**Background**

A utility is extending the 24 kV rows in its substations. It needs a withdrawable metal-clad switchgear cabinet that connects one three-phase cable to the shared busbars and clears its faults. Operators stand in front of it; aisles run at front and rear.

**Goals**

- 24 kV, 1,250 A, 50 Hz; 25 kA for 4 s; 125 kV impulse.
- Breaker position readable with the doors shut.
- Ready to close again within 10 s. It can be made ready by hand if the control supply fails, and tripped by hand with a dead battery.
- No racking while the breaker is closed, no racking in while the cable is earthed, no opening of the cable doors until it is earthed. A crank forced with 20 N m must not defeat this.
- At most 250 N on the earthing handle.
- An internal arc vents upward.

**Constraints**

- Row pitch 1,000 mm. At most 2,050 mm deep, 2,700 mm high and 1,100 kg.
- Busbars are 80 × 10 mm. Left to right, the phases lie 1,430, 1,430 and 1,087 mm behind the frame's front, at heights of 1,630, 2,030 and 2,030 mm. The earth bar is 40 × 10 mm.
- One single-core cable a phase, 36 to 52 mm thick, comes from below; its terminal is at least 700 mm above the floor.
- The station's tools: a racking crank with a 14 mm square, and an earthing handle 400 mm long with a 17 mm hexagon.
- Control supply 110 V DC, at most 5 A.
- IP4X in its row, with the customer's instruments fitted.
- 600 a year, at a works cost of about €12,000.
- The maker is a switchgear works with a sheet-metal and machine shop. Dedicated tooling must earn its cost within two years, and two fitters with one hoist assemble a cubicle.

**Design reasoning**

### Three phases in a metre

The row pitch decides the insulation. Three 80 mm bars abreast leave four gaps. With 220 mm of air, a usual distance for 125 kV, they need 3 × 80 + 4 × 220 = 1,120 mm, but the walls stand 992 mm apart. With 180 mm they need 960 mm. I take 180 mm, coat the bars with 1 mm of epoxy between joints, and accept that only an impulse test can prove it. A phase pitch of 275 mm leaves 195 mm between bars and 181 mm to the walls.

The busbar carries 1,250 / 800 = 1.6 A/mm². The breaker's 28 mm stems are tighter, at 2.0 A/mm².

### Where the compartments go

| Question | Chosen | Rejected |
|---|---|---|
| Busbars | Behind the breaker, above the cables | On top: a 950 mm compartment over a 2,360 mm frame makes 3,310 mm |
| Cables | Under the busbars | Behind them: 1,640 mm + a 344 mm transformer + 2 × 180 mm = 2,344 mm |
| Breaker truck | On rails 875 mm up | On the floor: it blocks the 640 × 630 mm way to the cables |
| Closing energy | Springs charged by a motor | Direct solenoid: about 30 A |
| Earthing drive | 2:1 gears | Direct: 172 N m / 0.4 m = 430 N |
| Frame | Bare galvanised sheet, riveted and bolted | Welded and painted: more labour and a paint step |

Earthed steel separates the instrument, breaker, busbar and cable compartments. Each high-voltage compartment has a roof flap. Two nylon screws near its rear edge tear; the flap folds along slots beside its steel-bolted edge.

### Isolating the breaker

The truck moves 300 mm between test and service. At test, 268 mm of air separate the contact fingers from the fixed contacts, with earthed shutters between. Ramps on the truck part the shutters by 211 mm each.

A Tr24 × 5 screw moves the truck in 60 turns. Its lead angle of 4.2° is below the friction angle of about 7°, so it holds itself. At a friction of 0.125, a forced 20 N m gives 20 / (10.75 mm × tan 11.6° + 0.125 × 12 mm) = 5.4 kN. This bends the racking beam with about 2.7 kN × 402 mm / 4,500 mm³ = 240 MPa, so the beam is S355.

### Closing against 2,400 N a phase

Bought vacuum interrupters need a 12 mm gap. The contact springs (172 N/mm) are preloaded by 10 mm and squeezed another 4 mm, which gives 2,408 N.

- Contact springs take 3 × 2,064 N × 4 mm = 25 J.
- Opening springs take 2 × 595 N × 34 mm = 40 J.
- Closing springs give 2 × 1,140 N × 50 mm = 114 J. The rest covers moving masses and friction.

A solenoid would have to deliver 65 J in about 20 ms: 3.3 kW, or 30 A at 110 V. The motor takes 70 W. It turns the cam shaft at 5 rpm, so the 190° charge lasts 6.3 s. A hand lever does it in six 35° strokes. Freewheels under gear and lever let the shaft run ahead as it closes.

### Earthing at the springs' speed, not the operator's

The operator draws the blades to their springs' dead centre; from there the springs snap them over. Two springs of 1,150 N on a 46 mm arm give 105 N m. The blades' grip, six faces at 370 N on a 240 mm radius, adds 67 N m at a friction of 0.125. The bevel gears halve these 172 N m to 86 N m at the handle, or 215 N before their own losses.

Each phase has two 40 × 6 mm blades. Three 120 mm² braids share the current to earth: 25 kA is 69 A/mm², roughly 120 K of heating in 4 s.

### Interlocks that work without electricity

A closed breaker drops a slide into a notched bar on the racking beam. The earthing shaft lifts a stop behind the chassis and frees the cable doors. Feelers at those doors hold the earth on while one is open. A rod beside the rail keeps the earthing socket shut once the truck leaves test. One interlock is electrical: a magnet blocks closing unless the control plug is fitted and fed.

### Pieces, and what 600 a year pays for

| Pieces | Material | Process and its demands |
|---|---|---|
| Frame panels | Galvanised DX51D, mostly 2 mm | Cut and folded; flanges carry the rivets |
| Doors | DC01 | Folded, corner-welded, powder coated |
| Plates round single phases | Stainless 304; aluminium 5052 at the cable entry | Cut; non-magnetic, so they stay cooler |
| Contact boxes, bushings, poles | Cast epoxy | Pressure gelation round metal inserts; one mould serves all six boxes |
| Main bars; contacts | Copper, coated or silvered | Bent and drilled; turned or milled |
| 108 contact fingers | Copper | Stamped; 64,800 a year carry the tool |
| 14 hinges | Zinc | Die cast with 1° draft; 8,400 pairs a year |
| Truck frame | S235 | Cut plate, welded |
| Racking beam, lock bar | S355 | Cut; the beam folded |
| Main, cam and operating shafts, cam, trip latch | 42CrMo4 | Turned, milled or cut; hardened or tempered |
| Bevel gears | 42CrMo4 | Investment cast with their teeth; bores ground |
| Shutter guides | 6063-T6 | Extruded; the groove comes with the profile |

Bought parts include interrupters, surge arresters, gear motor, freewheels, bearings, solenoids, switches, relay, dampers, terminals and fasteners.

### Building from the floor up

1. Floor, walls, partition and earth bars.
2. Interlocks, then the earthing switch, lowered in as one unit.
3. Lower contact boxes, cable bars, transformers, bushings, upper boxes and busbars.
4. Deck, rails, shutters and heaters.
5. Instrument compartment, cross rails and roof.
6. The truck, built aside and rolled in.
7. Doors.

The roof stays off until the heavy fixed units are in, so one hoist serves them all. A trial build must show that two fitters suffice.

### Check against the brief

| Target | Verdict |
|---|---|
| 1,250 A; 25 kA for 4 s; 125 kV | To be tested |
| Position readable, doors shut | Met. The flag is 1,168 mm up, behind a window from 1,150 to 1,320 mm. In service, an eye at 1.6 m must stand about 0.7 m back |
| Ready within 10 s | Met at rated motor speed: 6.3 s |
| Made ready by hand | Met for the springs at test, with the breaker door open: six strokes on the charging lever. In service it would take seven, as its rod meets the racking beam early, but there the door must stay shut: missed, unless the rod gets a way through it or the buyer agrees to charging at test. A loose rod, 14 mm thick and 450 mm long, must come with each cubicle; it isn't modelled yet. Closing itself still waits for the control supply |
| Tripping with a dead battery | Missed as drawn: the button is behind the breaker door, so three screws come first, in front of a live breaker |
| Interlocks | Met at the doors, and for racking at normal crank force. The deck's four screws undo only from the cable space; from above, they would open a way round the locked cable doors |
| Forced crank, 20 N m | To be tested; beam 240 MPa. The lock bar's welded tenon is 17.5 mm high: alone, it sees 5.4 kN × 10.25 mm / 255 mm³ + 5.4 kN / 87.5 mm² = 279 MPa, below S355's 355 MPa. But a well-greased screw, at 0.08, gives 7.5 kN and 389 MPa: the tenon must grow before release. A 12 mm tenon would see 675 MPa and need the chassis slot's support |
| Handle, 250 N | To be tested; 215 N estimated, but 265 N at a friction of 0.2, which would need a lighter blade grip or lower gearing |
| Arc vents upward | To be tested, with the push-in caps fitted: only friction holds them, and 1 bar pushes the crank port's toward the operator with 53 N. They need a thread or catch first |
| Pitch and busbar positions | Met: 1,000 mm; 1,430, 1,430 and 1,087 mm back, 1,630, 2,030 and 2,030 mm up. The earth bar is 40 × 10 mm |
| Depth 2,050 mm; height 2,700 mm | Met: 1,833 and about 2,424 mm |
| Mass 1,100 kg | To be weighed: rated 960 kg, by my piece-by-piece estimate |
| Cable terminal at 700 mm | Met: 780 mm |
| Cables of 36 to 52 mm | Met: the cleats take 36 to 52 mm |
| Station tools | Met: 14 mm square, 17 mm hexagon |
| 5 A control current | Coil 2.0 A, motor 0.64 A; motor inrush to be tested |
| IP4X | Not shown: the roof slots leave 1 mm round each lifting lug and need sealing. The push-in caps do their part: 26 mm in the crank port's 26 mm bore and 20 mm in the two 20 mm trolley sockets leave no gap for a 1 mm wire. Open, each would miss it. The crank port's cap comes out only for racking |
| €12,000 | Not costed, nor is the tooling's two-year payback; both need quotes. Served by the unpainted riveted frame and shared moulds |

Three weak spots remain, and I accept none. The breaker door has screws but no interlock with the truck's position. Closing needs control power even when the springs are charged by hand; the buyer must say if that counts as ready. The right busbar window stays open until the neighbour's plate or an end kit covers it, so the cubicle must not be energised without one of them. The mass estimate also rules out 3 mm panels: they would add about half of the enclosure's estimated 390 kg and pass 1,100 kg.

The end kit goes to each row's last cubicle. A 3 mm steel plate of 710 × 802 mm, about 13 kg, is bolted over the window from outside, on M8 bolts about 150 mm apart and 183 mm from the bars' ends. Steel covers close that side's header end, 68 mm wire port and smaller holes. The arc test includes the kit. At a row's left end, the bars would stand 265 mm out of the frame; if the buyer has such ends, they need shorter bars and a cover. The model shows a cubicle inside its row, so it doesn't have the kit.

The model doesn't have these changes yet, and all hold up its release:

1. Add a catch that keeps the breaker door shut once the truck leaves test. Hand charging is then done at test only, if the buyer agrees. What moves the catch has to be worked out: the rod beside the rail turns at the right moment, but the earthing socket's slide moves in the same place.
2. Make the trip button work through the shut door. It sits behind the window, so the way through has to be worked out.
3. Make the lock bar's tenon taller.
4. Give the push-in caps a thread or catch.
5. Seal the roof slots round the lifting lugs.
6. Add the loose charging rod.

design.py (build123d, millimetres) builds the pieces and their assembly, and ends with product, the parts list, where each made piece names the folder of its shop programs. Its other words: bodies: what moves as one, the first standing still; joins: how the copies of a body hold; joints: a tree, each at 0 in the pose drawn; stops: copies that meet at the end of a range; loops: pins that close a linkage; couples: gears, screws, belts and cables; followers: pushed along until they touch; springs: their two ends; order: each copy with the way it comes from, and how far; show: about six seconds of the product at work; stands: false if it is held, hung or bolted down; mounted: what a wall, door or bench holds; yearly: how many are made in a year; spec: the ratings, loads, sizes and flows of such a product; drives: what moves each axis; tools: tool points with their payload; harnesses: wires and cables with their ends, holds and runs, cut to length. Part 1 of 18:

FILE: design.py
"""Panels that occur once are dimensioned from the cubicle's datum (middle of the frame's front edge, on the floor), the truck's
from the rail top, and the earthing switch's from its shaft, so that a hole pattern stands once for all sheets that it joins."""
from functools import cache
from math import acos, asin, atan, atan2, cos, degrees, dist, pi, radians, sin, sqrt, tan

from build123d import *


# ---------------------------------------------------------------- sizes: enclosure
WIDTH, DEPTH, HEIGHT = 1000, 1760, 2360  # the frame, without doors and header
SHEET, THICK, THIN = 2, 3, 1.5  # inside bend radii are one thickness,
WALL_R = 3  # but for the full-height folds, which take a wider die
LIP, RIVET_LINE = 30, 17  # a folded flange, and its holes from the sheet's face
HALF = WIDTH / 2
WALL_OUT, WALL_IN = HALF - SHEET, HALF - 2 * SHEET
WALL_Z = (2 * SHEET, HEIGHT - 2 * SHEET)
CEILING = HEIGHT - SHEET
POST_X = 430  # half the clear width between the door posts
BAND = 50  # flanges of floor and roof, outside the walls
FLOOR_BOLT_Y, FLOOR_BOLT_Z = (70, 290, 490, 730, 975, 1220, 1455), 25
ROOF_BOLT_Y, ROOF_BOLT_Z = (68, 318, 690, 920, 1236, 1710), 2333
LUG_Y, LUG_W, LUG_T, LUG_EYE, LUG_EYE_D = (475, 1552), 60, 6, 50, 26
HEAD_ROOM_D, FLUSH_STEP, FLUSH_HEAD = 25, 28, 8.8  # the left side takes the next cubicle's bolt heads, and is riveted flush beside them
LUG_FOOT, LUG_RIVET, LUG_RIVET_EDGE = 22, (18, 36), 15  # the left lugs' rivets: pitch and drop
PARTITION_Y = 830  # front face of the main partition
SEAM_Y = PARTITION_Y + SHEET  # its rear face, where the side walls meet
SEAM_LINE_Y, SEAM_HOLE_D, SEAM_RIVET_DROP = 806, 16, 32
SEAM_HOLE_Z = [113 + 311 * k for k in range(8)]
COUPLING_Z, COUPLING_EDGE, COUPLING_D = (182, 590, 1090, 1590, 2132), 18, 11  # bolts to the next cubicle
WIRE_PORT, WIRE_PORT_D = (312, 1872), 68
BUS_WINDOW_Y, BUS_WINDOW_Z = (902, 1552), (1505, 2247)
CROSS_RAIL_H = 60
FRONT_RAIL_Z, REAR_RAIL_Z = (32, 1789, 2328), (32, 1182, 2328)
STRIP_Z = (758, 872)
TROLLEY_X, TROLLEY_Z, TROLLEY_D, TROLLEY_RIVET, TROLLEY_T = 348, 823, 20, 25, 8  # sockets for the service trolley's pins
HEADER_Y, HEADER_H, HEADER_SCREW_X = (-40, 362), 60, (-380, 0, 380)
FLAP_X, FLAP_LAP, FLAP_SLOTS = 440, 25, (9, 100, 88, 2)  # count, pitch, length and width of the slots that a flap folds along
FLAP_Y = {"Breaker flap": (440, 780), "Busbar flap": (890, 1530), "Cable flap": (1596, 1728)}
LV_FLOOR_Z, LV_BACK_Y = 1808, 356  # instrument compartment
GUARD_X, GUARD_RIVET_Z, GUARD_GAP = 420, 1822, 8  # over the breaker's shield in service
BUS_FLOOR_Z, BUS_BACK_Y, BUS_KNEE_Z, BUS_TOP_Y = 1408, 1640, 2200, 1590  # busbar compartment; its back leans in from the knee
HATCH_X, HATCH_Z = 255, (1480, 2150)
LEDGE_X, DECK_Z, DECK_X = 340, 760, 368  # removable floor of the breaker compartment
CRAWL_X, CRAWL_Z = 320, (60, 690)  # way from the cable door to the cables
DUCT_Y, DUCT_Z, LOW_DUCT_Z, HAND_HOLE = 80, (945, 1777), (60, 725), (68, 90)
GLAND_Y, GLAND_X, GLAND_HALF, GLAND_D = 1545, 370, 75, 70
CLEAT_Z, CLEAT, CLEAT_H, CLEAT_BORE, CLEAT_BOLT = 200, (105, 60), 42, 40, 37.5  # for single-core cables of 300 to 500 mm2
ANCHOR_X, ANCHOR_Y = 400, (180, 1330)
HEATER_Y, HEATER_Z, HEATER_FEET, HEATER_SCREW, HEATER_RISE = 192, 203, 88, 45, 25
UPPER_HEATER = (240, 1250)

# ---------------------------------------------------------------- sizes: doors
DOOR_X, DOOR_T, DOOR_SWING = (-468, 487), 25, 120
INSTRUMENT_DOOR_Z, BREAKER_DOOR_Z, CABLE_DOOR_Z = (1797, 2350), (862, 1782), (10, 782)
REAR_DOOR_Z, REAR_DOOR_AT = (-582, 582), (595, 1769)
HINGE_X, HINGE_Y, HINGE_L, KNUCKLE_D, HINGE_PIN, HINGE_BASE, HINGE_SCREW = -480, -17, 60, 14, 6, 9, 15
HINGE_W, HINGE_TAP, WING_FACE, WING_STOCK = 22, 11, DOOR_X[0] - HINGE_X, 0.6
DOOR_SCREW_X, DOOR_SCREW_OUT, DOOR_SCREW_L, DOOR_SCREW_HEAD = 453, 15, 37, (24, 8, 4)  # head: across, high, edge radius
DOOR_SCREW_CLIP = -SHEET - DOOR_SCREW_OUT - 1
GASKET_X, GASKET_W = (-461, 446), 12
WINDOW, WINDOW_Z = (280, 170), (1235, 628)
MIMIC, MIMIC_Z = (130, 192), 1629  # upper pane of the breaker door
PANE_T, PANE_LAP, PANE_SCREW, PANE_RIM = 6, 15, 23, 31
PORT_D, PORT_PITCH, PORT_L, PORT_BORE = 32, 1.5, 14, 26
RELAY_CUT, RELAY_Z, RELAY_NOTCH_X = (138, 205), 2172, 35
DEVICE_D, DEVICE_PITCH, LAMP_Z, BUTTON_Z, SELECTOR_X = 22.5, 70, 2015, 1915, 246  # IEC 60947-5-1 holes
LABEL_DROP, LABEL_HOLES, LABEL_HOLE_D = 53, 28, 2.5
RACKING_LABEL_X, RACKING_LABEL_Z = 70, (35, 115)  # rivet holes for the customer's instruction plate, from the crank port
CATCH_X, CATCH_Z, CATCH_PITCH, CATCH_DROP = 390, 624, 22, 44
STIFFENER_X, STIFFENER_L, STIFFENER_Z = 280, 660, (1322, 396)
BAULK_T, BAULK_DROP, BAULK_STUD_Z, BAULK_STUD_L, BAULK_GUIDE_Z, BAULK_NOSE = 4, 10, (-85, 60), 20, (-65, 58), 21  # z from the rear doors' rail

# ---------------------------------------------------------------- sizes: fixed main circuit
POLE_PITCH, ARM_PITCH = 275, 310
PHASES = (-POLE_PITCH, 0, POLE_PITCH)
LOWER_Z = 1280
UPPER_Z = LOWER_Z + ARM_PITCH
MIDDLE_Z = (LOWER_Z + UPPER_Z) / 2
BAR_W, BAR_T, BAR_EDGE, EARTH_W = 80, 10, 2, 40
BAR_HOLE, BAR_END, BAR_ACROSS = 13.5, (20, 60), 20  # DIN 43673 bar ends
BAR_TAIL = 30  # past a fixed contact's screw
CONTACT_WINDOW = (800, 570)
BOX_Y = SEAM_Y + THICK  # the contact boxes' flanges lie on the contact plate
BOX_D, BOX_FLANGE, BOX_BOLT, BOX_NOSE, BOX_FLOOR, BOX_CHIMNEY = 210, 240, 100, 17, 247, 160
FLANGE_T, NUT_PLATE_T = 18, 8  # of all resin castings; of the tapped steel that backs the sheet under them
CONTACT_D, CONTACT_L, CONTACT_SEAT, CONTACT_BORE = 49, 82, 37, 32  # 1250 A fixed contact
BOX_INSERT_D, BOX_INSERT_L = 32, 24
BRANCH_Y = BOX_Y + BOX_FLOOR - BAR_T  # front face of the bars that leave the boxes
BUSBAR_Y, BUSBAR_Z = (BRANCH_Y + 1.5 * BAR_T, 1430), (1630, 2030)  # the lower bushing just passes the corner of the neighbour's window
BUSBARS = ((BUSBAR_Y[1], BUSBAR_Z[0]), (BUSBAR_Y[1], BUSBAR_Z[1]), (BUSBAR_Y[0], BUSBAR_Z[1]))  # left phase first
BUSBAR_X = (PHASES[2] - BAR_W / 2 - WIDTH, PHASES[2] + BAR_W / 2)  # one pitch of the row and one lap
BUSBAR_JOGGLE = (90, 125)  # from the left end
BUSBAR_BOLT_L = (45, 45, 55)  # the right phase's bolts also take the next cubicle's bar
BAR_ROOM = 1.5  # round a bar in its slot: 1 of epoxy coat, and play
WASHERS = {12: (29, 3), 16: (30, 3)}  # captive conical washers, pressed flat: across and thick
BUSHING_D, BUSHING_L, BUSHING_FLANGE, BUSHING_BOLT = 230, 135, 250, 105
BUSHING_X = THICK - WALL_IN
BUSHING_INSERT = (17, 15)  # flats and length
SHELF_Z, SHELF_BAR_W, CT_Y = 1243, 25, 1385
CT_W, CT_L, CT_H, CT_FOOT, CT_BOLT, CT_POST, CT_CORNER = 202, 238, 280, 344, (65, 155), 60, 55
CT_AMPS, CT_AXIS, CT_ROD_D, CT_LEG, CT_LEG_L, CT_LEG_EDGE = (1250, 5), 135, 32, (65, 25), 170, 4
CT_CORE, CT_WINDING = (45, 68, 50), 5  # inner and outer radius and width; build of the winding
CT_RIB, CT_RIB_T, CT_RIB_Z, CT_SECONDARY, CT_SECONDARY_D = 20, 8, range(104, 260, 20), (18, 82), 10
SHELF_WINDOW, CHASSIS_WINDOW, CHASSIS_WINDOW_AT = (170, 230), (130, 220), (280, 250)  # lighten the two trays
CABLE_BAR_Y, CABLE_PAD_Z = 1520, 780  # a lug's barrel, 90 long, ends 180 from the switch beam
EARTH_BAR_Y, EARTH_BAR_Z, EARTH_BAR_X, EARTH_BOLT_X = 1688, 57, 490, 392
RISER_X, COLLECTOR_Z = -350, 735
EARTH_RAIL_X, EARTH_RAIL_Y, EARTH_RAIL_Z, EARTH_RAIL_NOSE = -300, 388, 895, (12, 2.5)  # under the truck; the lead-in of its front end
EARTH_CLIP_Y, EARTH_CLIP_L, EARTH_CLIP_SLOPE, EARTH_CLIP_SET, STAY_BOLT_Z = 424, 40, 15, 1.5, 886

# ---------------------------------------------------------------- sizes: earthing switch and interlocks
SOCKET_X, SOCKET_Z, SOCKET_LIFT = 462, 835, 32  # operating shaft, behind the right post
SWITCH_Y, SWITCH_SHAFT_D, SWITCH_BUSH_D, SWITCH_SWING, HANDLE_SWING = 915, 30, 38, 90, 180
RUNNING = 0.06  # comes off a shaft in a plain bearing
SWITCH_BACK = SEAM_Y - SWITCH_Y
CHEEK_X, CHEEK_T, CHEEK_FOOT = 400, 5, -375
BEAM_TOP, BEAM_Y, BEAM_WINDOW = -275, (270, 488), (140, 160)  # a window between each two phases
BLADE, BLADE_W, BLADE_T, BLADE_BOLTS, BLADE_CLAMP = (40, 260), 40, 6, (60, 95), 195
BLADE_NIP, DISC_STACK, STAR_TUBE_D, TIE_ROD_L = 0.4, (20, 10.2, 3.8), 25, 605  # the spacers are thinner than the knives by the nip
BUFFER_D, BUFFER_BAR, CLOSING_BUFFER_L, BUFFER_STRIKE = 40, (40, 20), 25, (20, 66)  # where the arms meet the closing buffers, from the shaft
INSULATOR_Y, INSULATOR_H, INSULATOR_BOLT, INSERT, INSERT_EDGE, INSERT_H = 325, 225, 18, (22, 56), 8, 24
KNIFE_W, KNIFE_FOOT, KNIFE_Y, KNIFE_LEAD, KNIFE_RELIEF = 24, 12, (-105, -59, -37, 35), 2.5, 12  # y: tip, neck's front and back, heel
KNIFE_Z = -(BEAM_TOP + INSULATOR_H + BAR_T) - BLADE_W / 2  # under the closed blades
ARRESTER_Y, ARRESTER_H = 455, 300
LINK_BOLT_Z = (60, 90)
TOGGLE_X, TOGGLE_R, TOGGLE_DROP, TOGGLE_PIN, TOGGLE_HEAD, TOGGLE_EYE, TOGGLE_COLLAR = 375, 55, 235, 18, 24, 12, 30
TOGGLE_BORE, TOGGLE_BORE_Z, TOGGLE_NECK, TOGGLE_COLLAR_D, TOGGLE_EYE_D = 16, (40, 115), 24, 42, 28
BEVEL_MODULE, BEVEL_TEETH, BEVEL_FACE, BEVEL_STUB, BEVEL_PLAY = 4, (12, 24), 16, (0.8, 1), 0.35  # cast stub teeth: head and foot in modules
PINION_HUB_D, PINION_PIN, WHEEL_PIN = 32, 66, 48  # the cross pins stand from the cones' apex
LOST_MOTION, DRIVE_PIN, WHEEL_JAWS, WHEEL_JAW_Z = 25, (12, 60), (60, 88), (41, 55.8)  # free swing each way; the jaws' diameters, floor and ends
WHEEL_STOP_T, WHEEL_CLIP, WHEEL_CLIP_X = 10, (40, 28.6, 1.5), 443.3  # DIN 471 for a 30 shaft
PINION_BUSH, PINION_BUSH_FLANGE, PINION_BUSH_ROOM = (26, 10), (32, 4), 34
CHEEK_BOLT_X, CHEEK_BOLT_Z, SEAT_BOLT_Z, CHEEK_TOP = 426, (-130, -350), (15, -45), 85
OPERATING_D, OPERATING_Y, OPERATING_HEX = 20, (7, 985), (17, 20)  # hexagon for the earthing handle: flats, length
BRACKET_Y = (50, 495, 785)  # shaft brackets: door bolt, truck bolt, pinion
ECCENTRIC_D, ECCENTRIC_THROW, BOLT_T, BOLT_GUIDES = 42, 8, 4, ((-52, -45), (-52, 3))
BOLT_GUIDE_Z, SOCKET_BLOCK_T = 645, 12
TONGUE_Y, TONGUE_T, TONGUE_HUB, KEEPER_Z, KEEPER_H, KEEPER_HORN = DEPTH + 8, 5, 26, SOCKET_Z - 44, 58, 20
TRUCK_STOP_X, TRUCK_STOP_T, TRUCK_STOP_FOOT, STOP_GUIDE_X, STOP_GUIDE_L, STOP_GUIDE_T = (365, 391), 12, -30, (345, 420), 240, 20
LOCK_DISC_D, LOCK_DISC_T, LOCK_DISC_OFF, LOCK_DISC_PIN = 60, 8, 4.5, 15  # off the middle of its bracket
DOOR_FEELER_T, DOOR_FEELER_Z, DOOR_FEELER_NOSE, DOOR_FEELER_STOP = 10, (-58, -38, -20), -62, -28  # from the shaft: underside, back and tooth
PUSH_TUBE, PUSH_TUBE_Y, DOOR_FEELER_HOLE = (15, 2.4, 1), (840, DEPTH + THICK), 14.5  # the tube's side, wall and corner
SLIDE_TONGUE, SLIDE_TAB_Z, SOCKET_SCREW = (-1, 8), 116, (14, 65)
RAIL_FEELER_X, RAIL_FEELER_Y, RAIL_FEELER_IN, RAIL_FEELER_ARM = 466, (7, 42, 487, 525, 545), 380, 75
EARTHED_SWITCH_Y = 52

# ---------------------------------------------------------------- sizes: rails and shutters
RAIL_Z, RAIL_X, RAIL_H, RAIL_END = 875, (398, 429), 61, 780
SEAT_X, SEAT_Y, SEAT_Z, SEAT_T = 386, (728, 778), 772, 4  # brackets on the partition, under the rails' rear ends
SHUTTER_Y, SHUTTER_X, SHUTTER_H = 806, 456, 230
GUIDE_X, GUIDE_L, GUIDE_RIVET_Z = 446, 1000, (-450, -150, 150, 450)
LEVER_X, LEVER_T, LEVER_Y, LEVER_Z = 441, 5, 490, (1040, 1524)
LEVER_L, LEVER_SWING, LEVER_SPRING_R, LEVER_BORE = 295, 42, 110, 13.2
ROLLER_R, ROLLER_START, ROLLER_D, ROLLER_BORE, RAMP_SLOPE = 90, 5, 30, 12, 35
EAR_T, FINGER_W, PIVOT_D, PIVOT_L = 4, 20, 8, 5
BASE_RIVETS = (41, 15)
EAR_X, EAR_RIVET = LEVER_X - 0.5, (22, 15)
SHUTTER_SPRING_X, SPRING_PIN_D, SPRING_PIN_NECK = 461, 10, (5, 25)
SHUTTER_WIRE, CLOSING_WIRE, OPENING_WIRE, PROP_WIRE = 2.2, 7, 5, 1  # tension springs: each end turn lies half a wire off what it hooks on
LEVER_POST_D, LEVER_POST_H, LEVER_TAP = 28, WALL_IN - THICK - LEVER_X - LEVER_T - 0.5, 18

# ---------------------------------------------------------------- sizes: truck, z from the rail top
STROKE, WITHDRAW = 300, 760
SCREW_Z, SCREW_D, SCREW_PITCH, JOURNAL_D = 46, 24, 5, 20  # Tr24 x 5, left hand
CRANK_SQUARE, CRANK_SQUARE_Y, CRANK_CORNERS, SCREW_NECK, SCREW_TAP = 14, (-14, 11), 18, (13, 22), 20  # the neck's diameter and rear end
DOOR_STUD_Z, DOOR_STUD_D, DOOR_STUD_L, LOCK_SCREW, LOCK_SCREW_L = 17, 8, 35, (24, 22), 30
TRUCK_X, CHASSIS_Y, CHASSIS_Z = 390, (80, 482), (9, 75)
WHEEL_D, WHEEL_Y, AXLE_D, WHEEL_BUSH = 60, (125, 440), 16, (20, 25)
AXLE_PILOT, AXLE_COLLAR, AXLE_CLIP, AXLE_ENDS = (15, 2.8), (30, 2), 28.3, (-18, 32)  # pilot and collar: across and long
CROSSBEAM_X, CROSSBEAM_Y, CROSSBEAM_Z, CROSSBEAM_T, CROSSBEAM_LIP, BLOCK_END = 395, 35, (4, 77), 5, 44, 70
CROSSBEAM_IN, CROSSBEAM_R, LATCH_GUIDE_X = CROSSBEAM_Y + CROSSBEAM_T, 1.5 * CROSSBEAM_T, (120, CROSSBEAM_X - CROSSBEAM_T)
NUT_Y, NUT_BOLT, NUT_D, NUT_FLANGE_T = (75, 118), 30, 34, 14
SCREW_BUSH, SCREW_BUSH_FLANGE = (24, 25), (28, 2)  # ISO 2795: across and long
LATCH_Y, LATCH_Z, LATCH_T, LATCH_H, LATCH_X, LATCH_TRAVEL = 56, 31, 12, 24, (110, 438), 14
HANDLE_X, HANDLE_SPAN, HANDLE_D, HANDLE_H, HANDLE_R, LATCH_POCKET_X, LATCH_POCKET_D = 265, 100, 10, 45, 15, 32, 19
LATCH_LOCK, LATCH_LOCK_TRAVEL, LATCH_LOCK_D = (160, 46.5), 6, (12, 22, 18, 6)  # tail, flange, head and neck
LATCH_LOCK_STOP = LATCH_Y - LATCH_T / 2 - CROSSBEAM_Y - LATCH_LOCK_TRAVEL
LOCK_BUSH_D, LOCK_BUSH_L, LOCK_BUSH_SPIGOT, LOCK_BUSH_FLOOR = 20, 44, 16, -36
HOUSING_Y, HOUSING_TOP, POLE_DECK, FRAME_T, INNER_X = (85, 285), 625, 185, 5, 100
SILL_Y, SILL_W, SILL_T, SILL_BOLT_X = (102, 460), 30, 8, (-320, -150, 150, 320)
COVER_Y, SHIELD_TOP = 58, 800
PANEL_X, PANEL_Y, PANEL_Z, PANEL_BRIM = (220, 255), 36, (100, 595), 12  # the cover's raised middle: half widths of its face and foot
POLE_Y, POLE_FOOT, POLE_BOLT, POLE_WELL, POLE_FACE, TERMINAL = 395, 166, 68, 80, 80, 50
POLE_LOWER = LOWER_Z - RAIL_Z - POLE_DECK  # terminals, from the pole's foot
POLE_UPPER = POLE_LOWER + ARM_PITCH
BOTTLE_D, BOTTLE_H, BOTTLE_CAP, STEM_D, STEM_OUT, STEM_IN = 106, 215, 8, 28, 35, 40
TERMINAL_EDGE, TERMINAL_BORES = 3, (30, STEM_D + 0.5, STEM_D + 4)  # for the screw's washer, the stem and the contact band
STEM_SLEEVE, TERMINAL_COVER = (44, 36), 6  # resin under the lower terminal
POLE_BORE, POLE_SKIRT, POLE_SKIRT_Z = (59, 57), (41, 47), 48  # radii of the foot, at its mouth and roof; of the skirt's root; its rim
GAP, WIPE = 12, 4
CONTACT_STEM_L, STEM_NECK, DRIVE_ROD_L, CONTACT_SPRING_L = 68, 10, 167, 66
COLLAR_D, COLLAR_T, COLLAR_NECK, FORK_TIP = 44, 5, (22, 20.5), 10
ROD_ANCHOR, ANCHOR_FLATS, ROD_FLANGE, ROD_HEX, ROD_SHANK = (14, 48), 16, 4, 30, 16
ROD_SETTING, ROD_STUD, ROD_TIP, WASHER_FLATS = 6, 33, (8, 6), 41  # free thread over the washer; the tip's flats and their length
ROD_SHOULDER = ROD_SETTING - ROD_FLANGE - CONTACT_SPRING_L - COLLAR_T - COLLAR_NECK[1]
ARM_D, ARM_BORE, ARM_L, FINGERS, FINGER_T, GARTER_R, GARTER_D, GARTERS = 50, 32, 205, 18, 5, 41, 8, (-16, 24)
ARM_FOOT, CAGE_BORE, CAGE_R, FINGER_R = 15, 36, 36, (28, 39)  # the fingers' inner and outer edge
SLEEVE_D, SEAL_BORE, SEAL_WALL = 66, 64.5, 5.5
SPOUT_D, SPOUT_BORE, SPOUT_L, SHROUD = 92, 74, 50, (46.5, 51.5, ARM_L + 22)  # the sleeve's shroud: radii and rim
ARM_GROOVE = (ARM_L + GARTERS[0] - 7, ARM_L + GARTERS[0] + 7)
MAIN_SHAFT, CAM_SHAFT, SHAFT_D, HUB_D, HUB_BORE = (325, 116), (175, 181), 30, 46, 30.04
SHAFT_GROUND_D = SHAFT_D + 0.015  # within m5 for the bearings and n6 for the freewheels
SHAFT_RELIEF_D = SHAFT_D - 0.02  # between the main shaft's bearing seats
BEARING_D, BEARING_W, HOUSING_T, HOUSING_LIP_D, HOUSING_BOLT = 55, 13, 15, 49, 46  # 6006
HOUSING_DOWEL, DOWEL_D, DOWEL_EDGE = 60, 6, 8
CAM_X, CAM_W, CAM_BASE, CAM_RISE, CAM_DROP, CAM_ROLLER_D = 50, 16, 30, (195, 310), 335, 36
SHAFT_ARM_W, ARM_PIN, ARM_TIP, OPENING_X = 36, 16, 16, 222
FORK_SLOT, ARM_SLOT = (COLLAR_NECK[0] + 1, 67), (CAM_W + 2, 100)  # width, and the centre of the round end
CRANK_X, CRANK_T, CRANK_R, CRANK_DISC, CRANK_GAP, CLOSING_X, ANCHOR_Z, ANCHOR_D = 130, 16, 25, 150, 70, 175, 550, 18
CRANK_PIN_D, CRANK_PIN_HEAD, LOOP_PLAY, LOOP_DIP = 22, 9, 0.5, 0.38  # each side of a spring's loop; of its end turn, between the shoulders
SPOOL_D, SPOOL_BORE, SPOOL_RIM, SPACER_PLAY = 26, ANCHOR_D + 0.3, 4, 0.3  # the middle spacer on the anchor
ANCHOR_SEAT, SPOOL_FLANK = 22, 10  # its grooves' floor, and the run of their sloping flanks
GEAR_X, GEAR_W, GEAR_MODULE, GEAR_TEETH, GEAR_BACKLASH, MOTOR_ANGLE = -75, 20, 2, (20, 80), 0.1, 60
MOTOR_X, MOTOR_D, MOTOR_L, MOTOR_SHAFT, MOTOR_FLAT, MOTOR_BOLT = -44, 62, 140, 14, 1.5, 18
FREEWHEEL_D, FREEWHEEL_W, FREEWHEEL_SEAT = 62, 16, 61.97  # CSK30, in a bore 62 N7
FREEWHEEL_RACE, FREEWHEEL_BALLS = 42, (50, 6)  # the inner ring's outside; the ball row's diameter and width
PUMP_SWING, PUMP_T, PUMP_H, PUMP_REACH, PUMP_SOCKET, GATE_Y = 35, 20, 28, 112, (14, 50), 78  # the hand lever, and the socket for its rod
DAMPER_Y, DAMPER_Z, DAMPER_LUG_T, DAMPER_THREAD, COIL_THREAD = 250, 200, 10, (20, 1.5), (16, 1)
LATCH_SHAFT, LATCH_SHAFT_D, PROP_T, CLOSE_X, TRIP_X = (125, 300), 18, 8, -20, 74
PROP_BORE, HOOK_BORE, LATCH_SHAFT_HOLE, PROP_EYE = LATCH_SHAFT_D + 0.2, PIVOT_D + 0.2, LATCH_SHAFT_D + 0.25, 4
CATCH_R, CATCH_W, CATCH_ARM_X, CHARGED = 50, 16, -33, 190  # the closing latch holds the cam shaft just past dead centre
CLOSING_PROP_L, CLOSING_LEAN, LATCH_SPACER = 103, 2, (22, 19)  # the prop stands past plumb, on its holding side
TRIP_ROLLER, TRIP_ROLLER_D, TRIP_STUD = (214, -5), 22, (10, 1)  # along and across the cam arm; its stud's thread
TRIP_STUD_L = (SHAFT_ARM_W - ARM_SLOT[0]) / 2
PROP_LAP, PROP_TAIL, OVERTRAVEL = 3, (135, 30), 0.8  # the trip prop's foot past the roller's crown; its tail's edge; play to drop in
HOOK_PIVOT, HOOK_LAP, HOOK_BACK, HOOK_SPRING_DROP, HOOK_POST_TAP, HOOK_POST = (259, 385), 2, 3, 20, 10, (16, 8)  # the post, and its spigot
HOLD_SPRING_D, HOLD_WIRE, HOLD_SPRING_Y, HOLD_SPRING_DROP, ANCHOR_PIN = 14, 2.2, (132, 281), 80, (5, 35)
ROD_GUIDE_Y, ROD_GUIDE_H, TRIP_REACH, TRIP_PUSH = (87, 250), 18, 5, 4  # the hook stands this far behind the rear guide
COIL_Y, COIL_SHELF_Z, PROP_SPRING_Y, PROP_ARM, PUSH_Z = 185, 400, 150, 30, 50
CLOSING_STROKE, TRIP_STROKE, PROP_TAIL_W, CLOSE_TAB = 10, 6, 20, 42  # the closing prop's tab crosses this far before its shaft
BUTTON_BEZEL, BUTTON_H, BUTTON_RIM, BUTTON_CAP_T, BUTTON_GAP = (52, 40), 10, 4, 4, 0.5  # the gap is before what its rod pushes
BUTTON_THREAD, BUTTON_BARREL, BUTTON_ROD_D, BUTTON_NUT = (22, 1), 22, 6, (28, 4)
BUTTON_TRAVEL = TRIP_PUSH + BUTTON_GAP

# ---------------------------------------------------------------- sizes: control plug and its latch
PLUG, SADDLE_RISE = (150, 130), 5.2
BAIL_PIVOT, BAIL_D, BAIL_R, BAIL_X, BAIL_DROP, BAIL_TAIL = (PLUG[1] + 10, LV_FLOOR_Z - SHEET - SADDLE_RISE), 10, 15, (120, 250), 96, 320
BAIL_ARM, SADDLE_W, SADDLE_SCREW, SADDLE_T = (200, 110), 16, 17, 8  # length and heading of the shutter lever's third arm

# ---------------------------------------------------------------- sizes: flags and racking interlocks, z from the rail top
SLIDE_X, SLIDE_W, JAW_PLAY = INNER_X - 0.5, 18, 0.5  # three slides run on the inner cheeks
LOCK_Y, FEELER_Y, NOTCH, NOTCH_SLOPE, LOCK_PLAY = 147, 128, 10, 40, 4  # closing is barred from 2 off position; the lock drops in up to 4 off
LOCK_GUIDES, FEELER_GUIDES, FLAG_GUIDES = (222, 330), (125, 262), (285, 350)
FINGER_Y, FINGER_Z = 98, (228, 248)  # the feeler's finger, in front of the closing prop
FINGER_TIP, FINGER_GAP, FINGER_PLAY = -4, 0.3, 0.2  # its end; to the prop's nose; each side in its guide
COMB_Y, COMB_Z, COMB_T, COMB_BOLT_Y = 64, 243, 10, (73, 89)  # the feeler guide, between the inner cheeks
MAGNET_X, MAGNET_D, MAGNET_L, MAGNET_PIN, MAGNET_STROKE = -32, 26, 42, 6, 7  # blocking magnet, beside the closing prop's tail
FLAG_X, FLAG_Y, FLAG_Z, FLAG_W, FLAG_EDGE = TRIP_X, PANEL_Y + 8, 293, 30, 10  # each flag shows under a button
FLAG_TOPS, FLAG_LEG, SNAP_Y = (448, 468), (58, 76), 116  # spring flag and position slide press switches with their heads, and carry the flags on legs
COUNTER, COUNTER_Z, COUNTER_Y, COUNTER_WINDOW, COUNTER_DIGITS = (40, 30), 223, PANEL_Y + 3, (30, 10), 5
COUNTER_LUG_T, COUNTER_SCREW_X, COUNTER_PIN, COUNTER_PIN_D, COUNTER_STROKE = 2, (-24, 0), (12, FLAG_Y + 2), 6, 5
FLAG_CAM_R, FLAG_CAM_T, FLAG_CAM_PIN, FLAG_LIFT, FLAG_STEP, FLAG_RAMP = 23, 7, 15, 14, 186, (205, 335)
TRACK_X, TRACK_Z, TRACK_END, TRACK_TENON_TOP, LOCK_BAR_UNDER = 100, (46, 70), 474, 63.5, 30  # two notched bars, welded into the racking beam
STRIKER_Y, STRIKER_Z, STRIKER_D, STRIKER_L = (390, 466), 62, 6, 40  # their pins press the test and the service switch
SNAP_CASE, SNAP_SCREW, SNAP_PLUNGER, SNAP_TRAVEL = (50, 26, 16), 11, 8, 2.5  # snap-action switches
ROLLER_AXLE_L, SIGNAL_Y = 70, 168

# ---------------------------------------------------------------- sizes: instrument compartment
MOUNT_X, MOUNT_Y, MOUNT_Z, MESH_PITCH, MESH_HOLE, MESH_Z = 385, 328, (1830, 2335), 20, 8, 2205
DIN_Z, DIN_L, DIN_H = (2040, 1900), 700, 7.5  # EN 60715 hat rail 35 x 7.5
TERMINALS, TERMINAL_X, TERMINAL_W, MCB_X, MCB_W, RELAY_X = 22, -312, 6.2, 70, 36, 270
RAIL_DEVICES = {  # width, height and depth, height of the nose, depth of the shoulders
    "Miniature breaker": (MCB_W - 0.4, 85, 68, 45, 44), "Protection relay": (140, 110, 110, 70, 60),
    **dict.fromkeys(("Rail terminal", "Test terminal"), (TERMINAL_W - 0.1, 47.7, 42, 33.4, 31.5))}
TEST_TERMINALS = range(6, 10)  # the current transformers' places in the row

# ---------------------------------------------------------------- sizes: control board and wiring
BOARD, BOARD_T, BOARD_R, BOARD_Z, BOARD_EDGE, SPACER_L = (110, 80), 1.6, 2, 520, 6, 10
ELBOW_Y, ELBOW_R, ELBOW_D, ELBOW_BORE, ELBOW_MOUTH, ELBOW_THREAD = 215, 28, 30, 21.4, 25, (25, 1.5)
LEAD_HOLE, LOOM_HOLE = 16, 30  # for grommets
RISER_Y, SUPPLY_HOLE, CT_HOLE = 58, (105, 300), (-SOCKET_X, 800)  # the control wires' ways through floors, roof and partition
LOOM_Y, LOOM_Z, CHASSIS_HOLE_X = 262, BOARD_Z + 18, 180  # of the position switches' leads
TIE_HOLE, TIE_SPAN, TIE_MOUNT = 6, 14, (28, 5)
CONDUIT_D, CONDUIT_WALL, CONDUIT_R, CLIP_T, CLIP_RIVET = 25, 1.5, 60, 2, 30  # steel tube round the transformers' wires
CONDUIT_PATH = [(CONDUIT_D / 2 - WALL_IN, y, z) for y, z in ((880, CT_HOLE[1]), (960, CT_HOLE[1]), (960, 1222), (1490, 1222))]
STRAP_X, STRAP_DROP, LUG_SEAT = -385, 280, 1  # the doors' earth studs, below the top hinge; room for a cable lug under a nut or head


def polar(radius, angle, centre=(0, 0)):
    return (centre[0] + radius * cos(radians(angle)), centre[1] + radius * sin(radians(angle)))


def heading(start, end):
    return degrees(atan2(end[1] - start[1], end[0] - start[0]))


def grid(us, vs):
    return [(u, v) for u in us for v in vs]


def both(size):
    return (-size, size)


# ---------------------------------------------------------------- sizes that follow from the mechanisms, as (y, z)
LOWER_PIVOT, UPPER_PIVOT = [(LEVER_Y, z) for z in LEVER_Z]
LOWER_TIP, UPPER_TIP = polar(LEVER_L, LEVER_SWING / 2, LOWER_PIVOT), polar(LEVER_L, -LEVER_SWING / 2, UPPER_PIVOT)
SHUTTER_TRAVEL = 2 * LEVER_L * sin(radians(LEVER_SWING / 2))
EAR_DROP = MIDDLE_Z - sum(LEVER_Z) / 2  # from an ear's rivets to the lever
EAR_OFF = LOWER_TIP[1] + EAR_DROP - LOWER_Z  # from a shutter's middle toward its leading edge
ROLLER_SHUT = polar(ROLLER_R, 180 - ROLLER_START, LOWER_PIVOT)
ROLLER_OPEN = polar(ROLLER_R, 180 - ROLLER_START - LEVER_SWING, LOWER_PIVOT)
LEVER_TAIL = 180 - ROLLER_START - LEVER_SWING / 2
EAR_PINS = grid([LOWER_TIP[0] - SHUTTER_Y], [z - EAR_DROP for z in both((FINGER_W + PIVOT_D) / 2 / cos(radians(LEVER_SWING / 2)))])
SPRING_PIN = polar(LEVER_SPRING_R, LEVER_SWING / 2, LOWER_PIVOT)
BAIL_PINS = [polar(BAIL_ARM[0], BAIL_ARM[1] + swing, UPPER_PIVOT) for swing in (0, LEVER_SWING)]
BAIL_OPEN, BAIL_SHUT = [heading(BAIL_PIVOT, pin) + degrees(asin((BAIL_D + SPRING_PIN_D) / 2 / dist(BAIL_PIVOT, pin))) for pin in BAIL_PINS]
BAIL_SWING = BAIL_OPEN - BAIL_SHUT
BAIL_PATH = [(SHUTTER_SPRING_X, *polar(BAIL_TAIL, BAIL_OPEN)), (SHUTTER_SPRING_X, 0, 0), (BAIL_X[1], 0, 0),
             *[(x, *polar(BAIL_DROP, BAIL_SWING - 90)) for x in BAIL_X[::-1]]]
SHUTTER_STOPS = [s * z for s in both(1) for z in ((ARM_PITCH - SHUTTER_H) / 2 - 3, (ARM_PITCH + SHUTTER_H) / 2 + round(SHUTTER_TRAVEL) + 5)]
SHUTTER_SPRING_L = dist(SPRING_PIN, UPPER_PIVOT) - (SPRING_PIN_D + LEVER_POST_D) / 2 - SHUTTER_WIRE
RAIL_FEELER_TOE = (RAIL_FEELER_IN - RAIL_FEELER_X, RAIL_H + BAIL_D / 2 - SADDLE_RISE)  # as (x, z), lying on the rail
RAIL_FEELER_SWING = heading((0, 0), RAIL_FEELER_TOE) - degrees(acos((TRUCK_X + BAIL_D / 2 - RAIL_FEELER_X) / dist((0, 0), RAIL_FEELER_TOE)))
RAIL_FEELER_PATH = [(x, RAIL_FEELER_Y[k], z) for k, (x, z) in (
    *[(k, polar(RAIL_FEELER_ARM, 90 + RAIL_FEELER_SWING)) for k in (0, 1)], (1, (0, 0)), (2, (0, 0)), (2, (0, RAIL_FEELER_TOE[1])),
    (2, (RAIL_X[0] + 4 - RAIL_FEELER_X, RAIL_FEELER_TOE[1])), (3, RAIL_FEELER_TOE), (4, RAIL_FEELER_TOE))]
TOGGLE_POST, TOGGLE_CRANK = (0, -TOGGLE_DROP), polar(TOGGLE_R, -90 - SWITCH_SWING / 2)
TOGGLE_ANGLE, TOGGLE_L = heading(TOGGLE_POST, TOGGLE_CRANK), dist(TOGGLE_POST, TOGGLE_CRANK)
FORK_L = POLE_Y - MAIN_SHAFT[0]
MAIN_SWING = 2 * degrees(atan((GAP + WIPE) / 2 / FORK_L))
COLLAR_Z = MAIN_SHAFT[1] - (GAP + WIPE) / 2
SHAFT_ARM_L = (MAIN_SHAFT[0] - CAM_SHAFT[0]) / cos(radians(MAIN_SWING / 2))
CAM_ROLLER = polar(SHAFT_ARM_L, 180 - MAIN_SWING / 2, MAIN_SHAFT)
CAM_TOP = CAM_SHAFT[1] - (2 * MAIN_SHAFT[1] - CAM_ROLLER[1]) - CAM_ROLLER_D / 2
LOCK_TRAVEL = 2 * (CAM_ROLLER[1] - MAIN_SHAFT[1])
MOTOR = polar(GEAR_MODULE * sum(GEAR_TEETH) / 2, MOTOR_ANGLE, CAM_SHAFT)
BOTTLE_TOP = POLE_UPPER - TERMINAL / 2
STEM_END = BOTTLE_TOP - BOTTLE_H - STEM_OUT - GAP
CRANK_SEAT = CRANK_PIN_D - 2 * LOOP_DIP
CLOSING_SPRING_Z = (CAM_SHAFT[1] + CRANK_R + (CRANK_SEAT + CLOSING_WIRE) / 2, ANCHOR_Z - (ANCHOR_SEAT + CLOSING_WIRE) / 2)
OPENING_SPRING_Z = (CAM_ROLLER[1] + ARM_TIP + OPENING_WIRE / 2, ANCHOR_Z - (ANCHOR_SEAT + OPENING_WIRE) / 2)
PROP_SWING, CLOSING_FOOT = 10, polar(CLOSING_PROP_L, CLOSING_LEAN - 90)
TRIP_OPEN, TRIP_SHUT = [polar(TRIP_ROLLER[1], 270 + lean, polar(TRIP_ROLLER[0], 180 + lean, MAIN_SHAFT)) for lean in both(MAIN_SWING / 2)]
PROP_HEEL = (TRIP_SHUT[0] + PROP_LAP - LATCH_SHAFT[0], TRIP_SHUT[1] + TRIP_ROLLER_D / 2 + OVERTRAVEL - LATCH_SHAFT[1])
# While the breaker is open, the trip prop leans on the roller and the trip hook on the prop's tail.
TRIP_ASIDE = -degrees(acos((PROP_HEEL[0] + TRIP_ROLLER_D / 2) / dist(LATCH_SHAFT, TRIP_OPEN))) - heading(LATCH_SHAFT, TRIP_OPEN)
TAIL_ASIDE = polar(dist((0, 0), PROP_TAIL), heading((0, 0), PROP_TAIL) - TRIP_ASIDE, LATCH_SHAFT)
HOOK_ASIDE = heading(HOOK_PIVOT, TAIL_ASIDE) + degrees(acos(-HOOK_LAP / 2 / dist(HOOK_PIVOT, TAIL_ASIDE)))
PROP_HOME = TRIP_ASIDE + degrees(atan(OVERTRAVEL / (ROD_GUIDE_Y[1] + FRAME_T - LATCH_SHAFT[0])))
LEFT_JOINT, MIDDLE_JOINT, RIGHT_JOINT = [(y - BAR_T / 2 - BRANCH_Y, z - UPPER_Z) for y, z in BUSBARS]  # of each branch with its busbar
DROPPER_END = (CT_Y - CT_POST - BRANCH_Y, SHELF_Z - CT_H - BAR_T - LOWER_Z)
CABLE_BAR_END = (CT_Y + CT_POST - CABLE_BAR_Y, SHELF_Z - CT_H - CABLE_PAD_Z)
RISER_FOOT, RISER_HEAD = EARTH_BAR_Y - SEAM_Y - BAR_T, [z - EARTH_BAR_Z - BAR_T for z in (COLLECTOR_Z, EARTH_RAIL_Z)]
LINK_BACK, LINK_STEP = CABLE_BAR_Y - SWITCH_Y - INSULATOR_Y, ARRESTER_H - INSULATOR_H
LINK_HOLES = [z - BEAM_TOP - INSULATOR_H for z in LINK_BOLT_Z]
BAR_PATHS = {  # along one face of each bent bar
    "Left branch": [(BAR_T, -BAR_TAIL), *grid((BAR_T, LEFT_JOINT[0] - BAR_T), [BOX_CHIMNEY + 30]), (LEFT_JOINT[0] - BAR_T, LEFT_JOINT[1] - BAR_W / 2)],
    "Middle branch": [(BAR_T, -BAR_TAIL), (BAR_T, BOX_CHIMNEY + 20), *[(MIDDLE_JOINT[0], MIDDLE_JOINT[1] + z) for z in (-2 * BAR_W, BAR_W / 2)]],
    "Dropper": [(0, BAR_TAIL), *grid((0, DROPPER_END[0] + BAR_END[0]), [DROPPER_END[1]])],
    "Cable bar": [(BAR_T, 0), *grid((BAR_T, CABLE_BAR_END[0] - BAR_END[0]), [CABLE_BAR_END[1]])],
    "Busbar": [(BAR_T / 2, BUSBAR_X[0]), (BAR_T / 2, BUSBAR_X[0] + BUSBAR_JOGGLE[0]), (-BAR_T / 2, BUSBAR_X[0] + BUSBAR_JOGGLE[1]), (-BAR_T / 2, BUSBAR_X[1])][::-1],
    "Earth riser": [(0, RISER_HEAD[1] + EARTH_W / 2), (0, 0), (RISER_FOOT + EARTH_W / 2, 0)],
    "Earth rail": [(EARTH_RAIL_Y - SEAM_Y, -BAR_T / 2), (BAR_T, -BAR_T / 2), (BAR_T, EARTH_RAIL_X - RISER_X + EARTH_W / 2)],
    "Earthing link": [(-KNIFE_Y[-1], 0), *grid([68], (0, LINK_STEP)), (LINK_BACK, LINK_STEP), (LINK_BACK, LINK_HOLES[1] + 15)],
}


# ================================================================ sketches and features
CUT = Mode.SUBTRACT
UP, DOWN = (Align.CENTER, Align.CENTER, Align.MIN), (Align.CENTER, Align.CENTER, Align.MAX)
WAYS = {"+x": (1, 0, 0), "-x": (-1, 0, 0), "+y": (0, 1, 0), "-y": (0, -1, 0), "+z": (0, 0, 1), "-z": (0, 0, -1)}
PITCH = {4: 0.7, 5: 0.8, 6: 1, 8: 1.25, 10: 1.5, 12: 1.75, 16: 2}
E_CLIPS = {7: (14, 0.9), 9: (18.5, 1.1), 12: (23, 1.3)}  # DIN 6799 by groove: outside and thickness
KEY_FLATS, KEY_DEPTH = 8, 5  # hexagon sockets of the special screws
RELIEF, DRAFT, CUTTER_R = 1.6, 1, 10  # a thread's relief groove in pitches; draft of die castings in degrees; milled inside corners
CLEARANCE = {4: 4.5, 5: 5.5, 6: 6.6, 6.4: 6.5, 8: 9, 10: 11, 12: 13.5, 16: 17.5}


def across(axis, at):
    """The sketch plane square to an axis. Its two coordinates are the other axes, in the order x, y, z."""
    return {"x": Plane.YZ.offset(at), "y": Plane.XZ.offset(-at), "z": Plane.XY.offset(at)}[axis]


def outline(*corners):
    """A face through corners (u, v), or (u, v, radius) where they are rounded."""
    with BuildSketch() as face:
        with BuildLine():
            Polyline(*[corner[:2] for corner in corners], close=True)
        make_face()
        for u, v, radius in (corner for corner in corners if len(corner) == 3 and corner[2]):
            fillet(face.vertices().sort_by_distance((u, v, 0))[0], radius)
    return face.sketch


def rect(us, vs, radius=0):
    return outline((us[0], vs[0], radius), (us[1], vs[0], radius), (us[1], vs[1], radius), (us[0], vs[1], radius))


def centred(size, centre=(0, 0), radius=0, grow=0):
    return rect(*[(c - s / 2 - grow, c + s / 2 + grow) for c, s in zip(centre, size)], radius)


def grown(span, by):
    return (span[0] - by, span[1] + by)


def discs(diameter, *centres):
    with BuildSketch() as face:
        with Locations(*(centres or [(0, 0)])):
            Circle(diameter / 2)
    return face.sketch


def slot(width, start, end):
    with BuildSketch() as face:
        with Locations(((start[0] + end[0]) / 2, (start[1] + end[1]) / 2)):
            SlotCenterToCenter(dist(start, end), width, rotation=heading(start, end))
    return face.sketch


def hexagon(flats):
    with BuildSketch() as face:
        RegularPolygon(flats / 2, 6, major_radius=False)
    return face.sketch


def lever(hub, tip, length, angle=0):
    """A tapered arm from a hub of that radius at the origin to a round tip."""
    end, flank = polar(length, angle), 90 - degrees(asin((hub - tip) / length))
    with BuildSketch() as face:
        with BuildLine():
            heel = ThreePointArc(polar(hub, angle + flank), polar(hub, angle + 180), polar(hub, angle - flank))
            nose = ThreePointArc(polar(tip, angle - flank, end), polar(tip, angle, end), polar(tip, angle + flank, end))
            Line(heel @ 1, nose @ 0)
            Line(nose @ 1, heel @ 0)
        make_face()
    return face.sketch


def blended(*sketches):
    """Their union, with the inside corners that an end mill leaves."""
    with BuildSketch() as face:
        add(sketches)
        offset(amount=CUTTER_R)
        offset(amount=-CUTTER_R)
    return face.sketch


def folded(*path, t=SHEET, r=None):
    """The section of a folded sheet. The path runs along one face, with the metal on its left."""
    ways, r = [heading(a, b) for a, b in zip(path, path[1:])], r or t
    near, far = [path[0]], [polar(t, ways[0] + 90, path[0])]
    for corner, before, after in zip(path[1:], ways, ways[1:]):
        turn = (after - before + 180) % 360 - 180
        near.append((*corner, r + t if turn > 0 else r))
        far.append((*polar(t / cos(radians(turn / 2)), before + turn / 2 + 90, corner), r if turn > 0 else r + t))
    return outline(*near, path[-1], polar(t, ways[-1] + 90, path[-1]), *far[::-1])

def tooth(module, teeth, backlash, head=1):
    """One 20 degree involute tooth along +u, its pitch point at the origin and its foot sunk into the rim. head: in modules."""
    pitch = module * teeth / 2
    base, tip, foot = pitch * cos(radians(20)), pitch + head * module, pitch - 1.5 * module
    start = max(base, pitch - 1.1 * module)

    def involute(r):
        return sqrt(max((r / base) ** 2 - 1, 0)) - atan(sqrt(max((r / base) ** 2 - 1, 0)))

    def flank(r, side):
        half = (pi * module / 2 - backlash) / (2 * pitch) + involute(pitch) - involute(max(r, start))
        return polar(r, side * degrees(half), (-pitch, 0))

    with BuildSketch() as face:
        with BuildLine():
            for side in both(1):
                ThreePointArc(flank(start, side), flank(pitch, side), flank(tip, side))
            Line(flank(tip, -1), flank(tip, 1))
            Polyline(flank(start, -1), flank(foot, -1), flank(foot, 1), flank(start, 1))
        make_face()
    return face.sketch


def prism(sketch, axis, start, end, mode=Mode.ADD):
    """Extrudes a sketch along an axis, from start to end."""
    extrude(across(axis, min(start, end)) * sketch, amount=abs(end - start), dir=WAYS["+" + axis], mode=mode)


def turned(*profile, mode=Mode.ADD):
    """Revolves a profile of (radius, z) about z."""
    revolve(Plane.XZ * outline(*profile), Axis.Z, mode=mode)


def drafted(sketch, axis, start, end, mode=Mode.ADD):
    """Like a prism, but it narrows from start to end, so that it leaves a die; a core takes twice the draft."""
    plane = across(axis, start)
    extrude(plane * sketch, amount=(end - start) * plane.z_dir.dot(Vector(WAYS["+" + axis])), taper=DRAFT * (1 + (mode == CUT)), mode=mode)


def stud(d, shoulder, tip, pitch=None):
    """Profile points of a turned thread in rising order: relief groove at the shoulder, chamfer at the tip."""
    step = (pitch or PITCH[d]) * (1 if tip > shoulder else -1)
    root, start = d / 2 - 0.8 * abs(step), shoulder + RELIEF * step
    return [(root, shoulder), (root, start), (d / 2, start), (d / 2, tip - 0.8 * step), (root, tip)][::1 if tip > shoulder else -1]


def pan(way, at, us, vs, lips=(LIP,) * 4, t=SHEET, r=None, closed=False):
    """A sheet with its outer face at `at` and its edges (low u, high u, low v, high v) folded toward `way`.
    closed: the flanges meet at the corners, to be welded."""
    plane, rise, corner = across(way[1], at), Vector(WAYS[way]), (r or t) + t
    sides = ((plane.x_dir, us, lips[:2]), (plane.y_dir, vs, lips[2:]))
    for (along, span, ends), (other, reach, beside) in (sides, sides[::-1]):
        path = [(span[0], ends[0])] * bool(ends[0]) + [(span[0], 0), (span[1], 0)] + [(span[1], ends[1])] * bool(ends[1])
        start, end = reach[0] + corner * bool(beside[0]), reach[1] - corner * bool(beside[1])
        section = Plane(plane.origin + other * (start + end) / 2, x_dir=along, z_dir=along.cross(rise))
        extrude(section * folded(*path, t=t, r=r), amount=(end - start) / 2, both=True)
        for edge, lip in zip((span[0], span[1] - t), ends if closed else ()):
            extrude(section * rect((edge, edge + t), (2.5 * t, lip)), amount=(end - start) / 2 + t - 0.2, both=True)


def holes(*fixings, d=None, placed=False):
    """Clearance holes through the grip of each fixing; placed: where its seats lie in the cubicle."""
    for fixing in fixings:
        with Locations(*(fixing.placed if placed else fixing.seats)):
            Cylinder((d or CLEARANCE[fixing.d]) / 2, fixing.grip, align=DOWN, mode=CUT)


def tapped(fixing, depth, d=None, placed=False):
    """The threads that a fixing's screws enter behind their grip, or the holes of diameter d for its rivet nuts."""
    with Locations(*[seat * Pos(0, 0, -fixing.grip) for seat in (fixing.placed if placed else fixing.seats)]):
        Cylinder((d or fixing.d) / 2, depth, align=DOWN, mode=CUT)


def wire_holes(piece, frame=Location()):
    """For the grommets and cable ties of a sheet. frame: the datum that its ties are placed from."""
    back, (hole, _, heads) = AT[piece][0].inverse(), GROMMETS_IN.get(f"{piece}-1", (0, 0, []))
    ties = within([back * frame * at for at in TIES.get(piece, [])], [Pos(0, y, 0) for y in both(TIE_SPAN / 2)])
    for at, d in [(back * head, hole) for head in heads] + [(at, TIE_HOLE) for at in ties]:
        with Locations(at):
            Cylinder(d / 2, FRAME_T, align=DOWN, mode=CUT)


def cross_hole(diameter, z, reach=40):
    """For a pin along y through a hub or shaft on z."""
    prism(discs(diameter, (0, z)), "y", -reach, reach, CUT)


def key_socket(top):
    """A hexagon broached into a drilled hole."""
    prism(hexagon(KEY_FLATS), "z", top - KEY_DEPTH, top, CUT)
    prism(discs(KEY_FLATS - 0.1), "z", top - KEY_DEPTH - 1, top, CUT)


def sheds(core, rim, places, root=12, edge=6):
    """Profile points of ribs that lengthen the creepage path, in rising order."""
    return [p for z in places for p in ((core, z - root / 2), (rim, z - edge / 2), (rim, z + edge / 2), (core, z + root / 2))]


def mirrored(part):
    with BuildPart() as other_hand:
        add(mirror(part, Plane.YZ, mode=Mode.PRIVATE))
    return other_hand.part


# ================================================================ places of the copies, and the fixings between them
DATUM, TRUCK, SWITCH = Location(), Pos(0, 0, RAIL_Z), Pos(0, SWITCH_Y, SOCKET_Z)
RIVET_NUT_HOLE = {6: 9, 8: 11, 10: 13}
AT = {}  # piece: the locations of its copies


def place(piece, *locations):
    """Adds copies of a piece, and gives their names."""
    before = len(AT.setdefault(piece, []))
    AT[piece] += locations or [DATUM]
    return [f"{piece}-{k + 1}" for k in range(before, len(AT[piece]))]


def seats(way, at, points):
    """Locations on a plane square to `way`, their z pointing that way."""
    plane = across(way[1], at)
    return [Location(Plane(plane.from_local_coords(point), x_dir=plane.x_dir, z_dir=WAYS[way])) for point in points]


def seat(way, at, point, turn=0):
    """One such location, turned by an angle as it is seen in that plane's sketch."""
    return seats(way, at, [point])[0] * Rot(0, 0, turn if way in ("+x", "-y", "+z") else -turn)


def on_sides(points, x=WALL_OUT, turn=0):
    """Facing outward: all on the left, then all on the right."""
    return [seat(way, side * x, point, turn) for way, side in (("-x", -1), ("+x", 1)) for point in points]


def in_sides(points, x, turn=0):
    """Facing inward: all on the left, then all on the right."""
    return [seat(way, side * x, point, turn) for way, side in (("+x", -1), ("-x", 1)) for point in points]


def beside(*spans):
    """Where the E-clips stand that keep something of each span in its place on a shaft."""
    return sorted(at for low, high in spans for at in (low - 0.2 - E_CLIPS[12][1], high + 0.2))


def within(frames, locations):
    return [frame * location for frame in frames for location in locations]


class Fixing:
    """A pattern of like screws or rivets: the seats of their heads, the thickness that they grip, and their nuts.
    `on` repeats the pattern on each copy of the piece that it belongs to."""

    def __init__(self, kind, d, length, seats, grip, nut=None, on=(DATUM,)):
        self.d, self.length, self.seats, self.grip, self.placed, self.nut = d, length or grip + 6, seats, grip, within(on, seats), nut
        self.screws = place(f"{kind} M{d}x{length}" if length else kind, *self.placed)
        behind = Pos(0, 0, -grip) * Rot(0 if nut == "Rivet nut" else 180, 0, 0)
        self.nuts = place(f"{nut} M{d}", *[at * behind for at in self.placed]) if nut else []
        self.copies = self.screws + self.nuts


def riveted(seats, grip=2 * SHEET, on=(DATUM,)):
    return Fixing(f"Blind rivet grip {grip}", 6.4, None, seats, grip, on=on)


def flush_riveted(points):
    """Through the left flange of the floor or the roof."""
    return Fixing("Flush rivet", 6.4, None, seats("-x", -HALF, points), 2 * SHEET)


def bolted(d, length, seats, grip, nut="Nut", on=(DATUM,)):
    return Fixing("Bolt", d, length, seats, grip, nut, on)


def earth_screws(seats, *on):
    """Each clamps a cable lug."""
    return Fixing("Pan screw", 5, 8, within(seats, [Pos(0, 0, LUG_SEAT)]), LUG_SEAT, on=on or [DATUM])


# ---------------------------------------------------------------- enclosure
for panel in ("Floor", "Roof", "Right front wall", "Left front wall", "Right rear wall", "Left rear wall", "Partition", "Contact plate",
              "Instrument floor", "Instrument back", "Busbar floor", "Busbar back", "Busbar cover", "Bushing plate", "Transformer shelf",
              "Strip", "Right ledge", "Left ledge", "Deck", "Right duct", "Left duct", "Lower duct", "Top guard", "Header fascia", "Header cover",
              *FLAP_Y):
    place(panel)
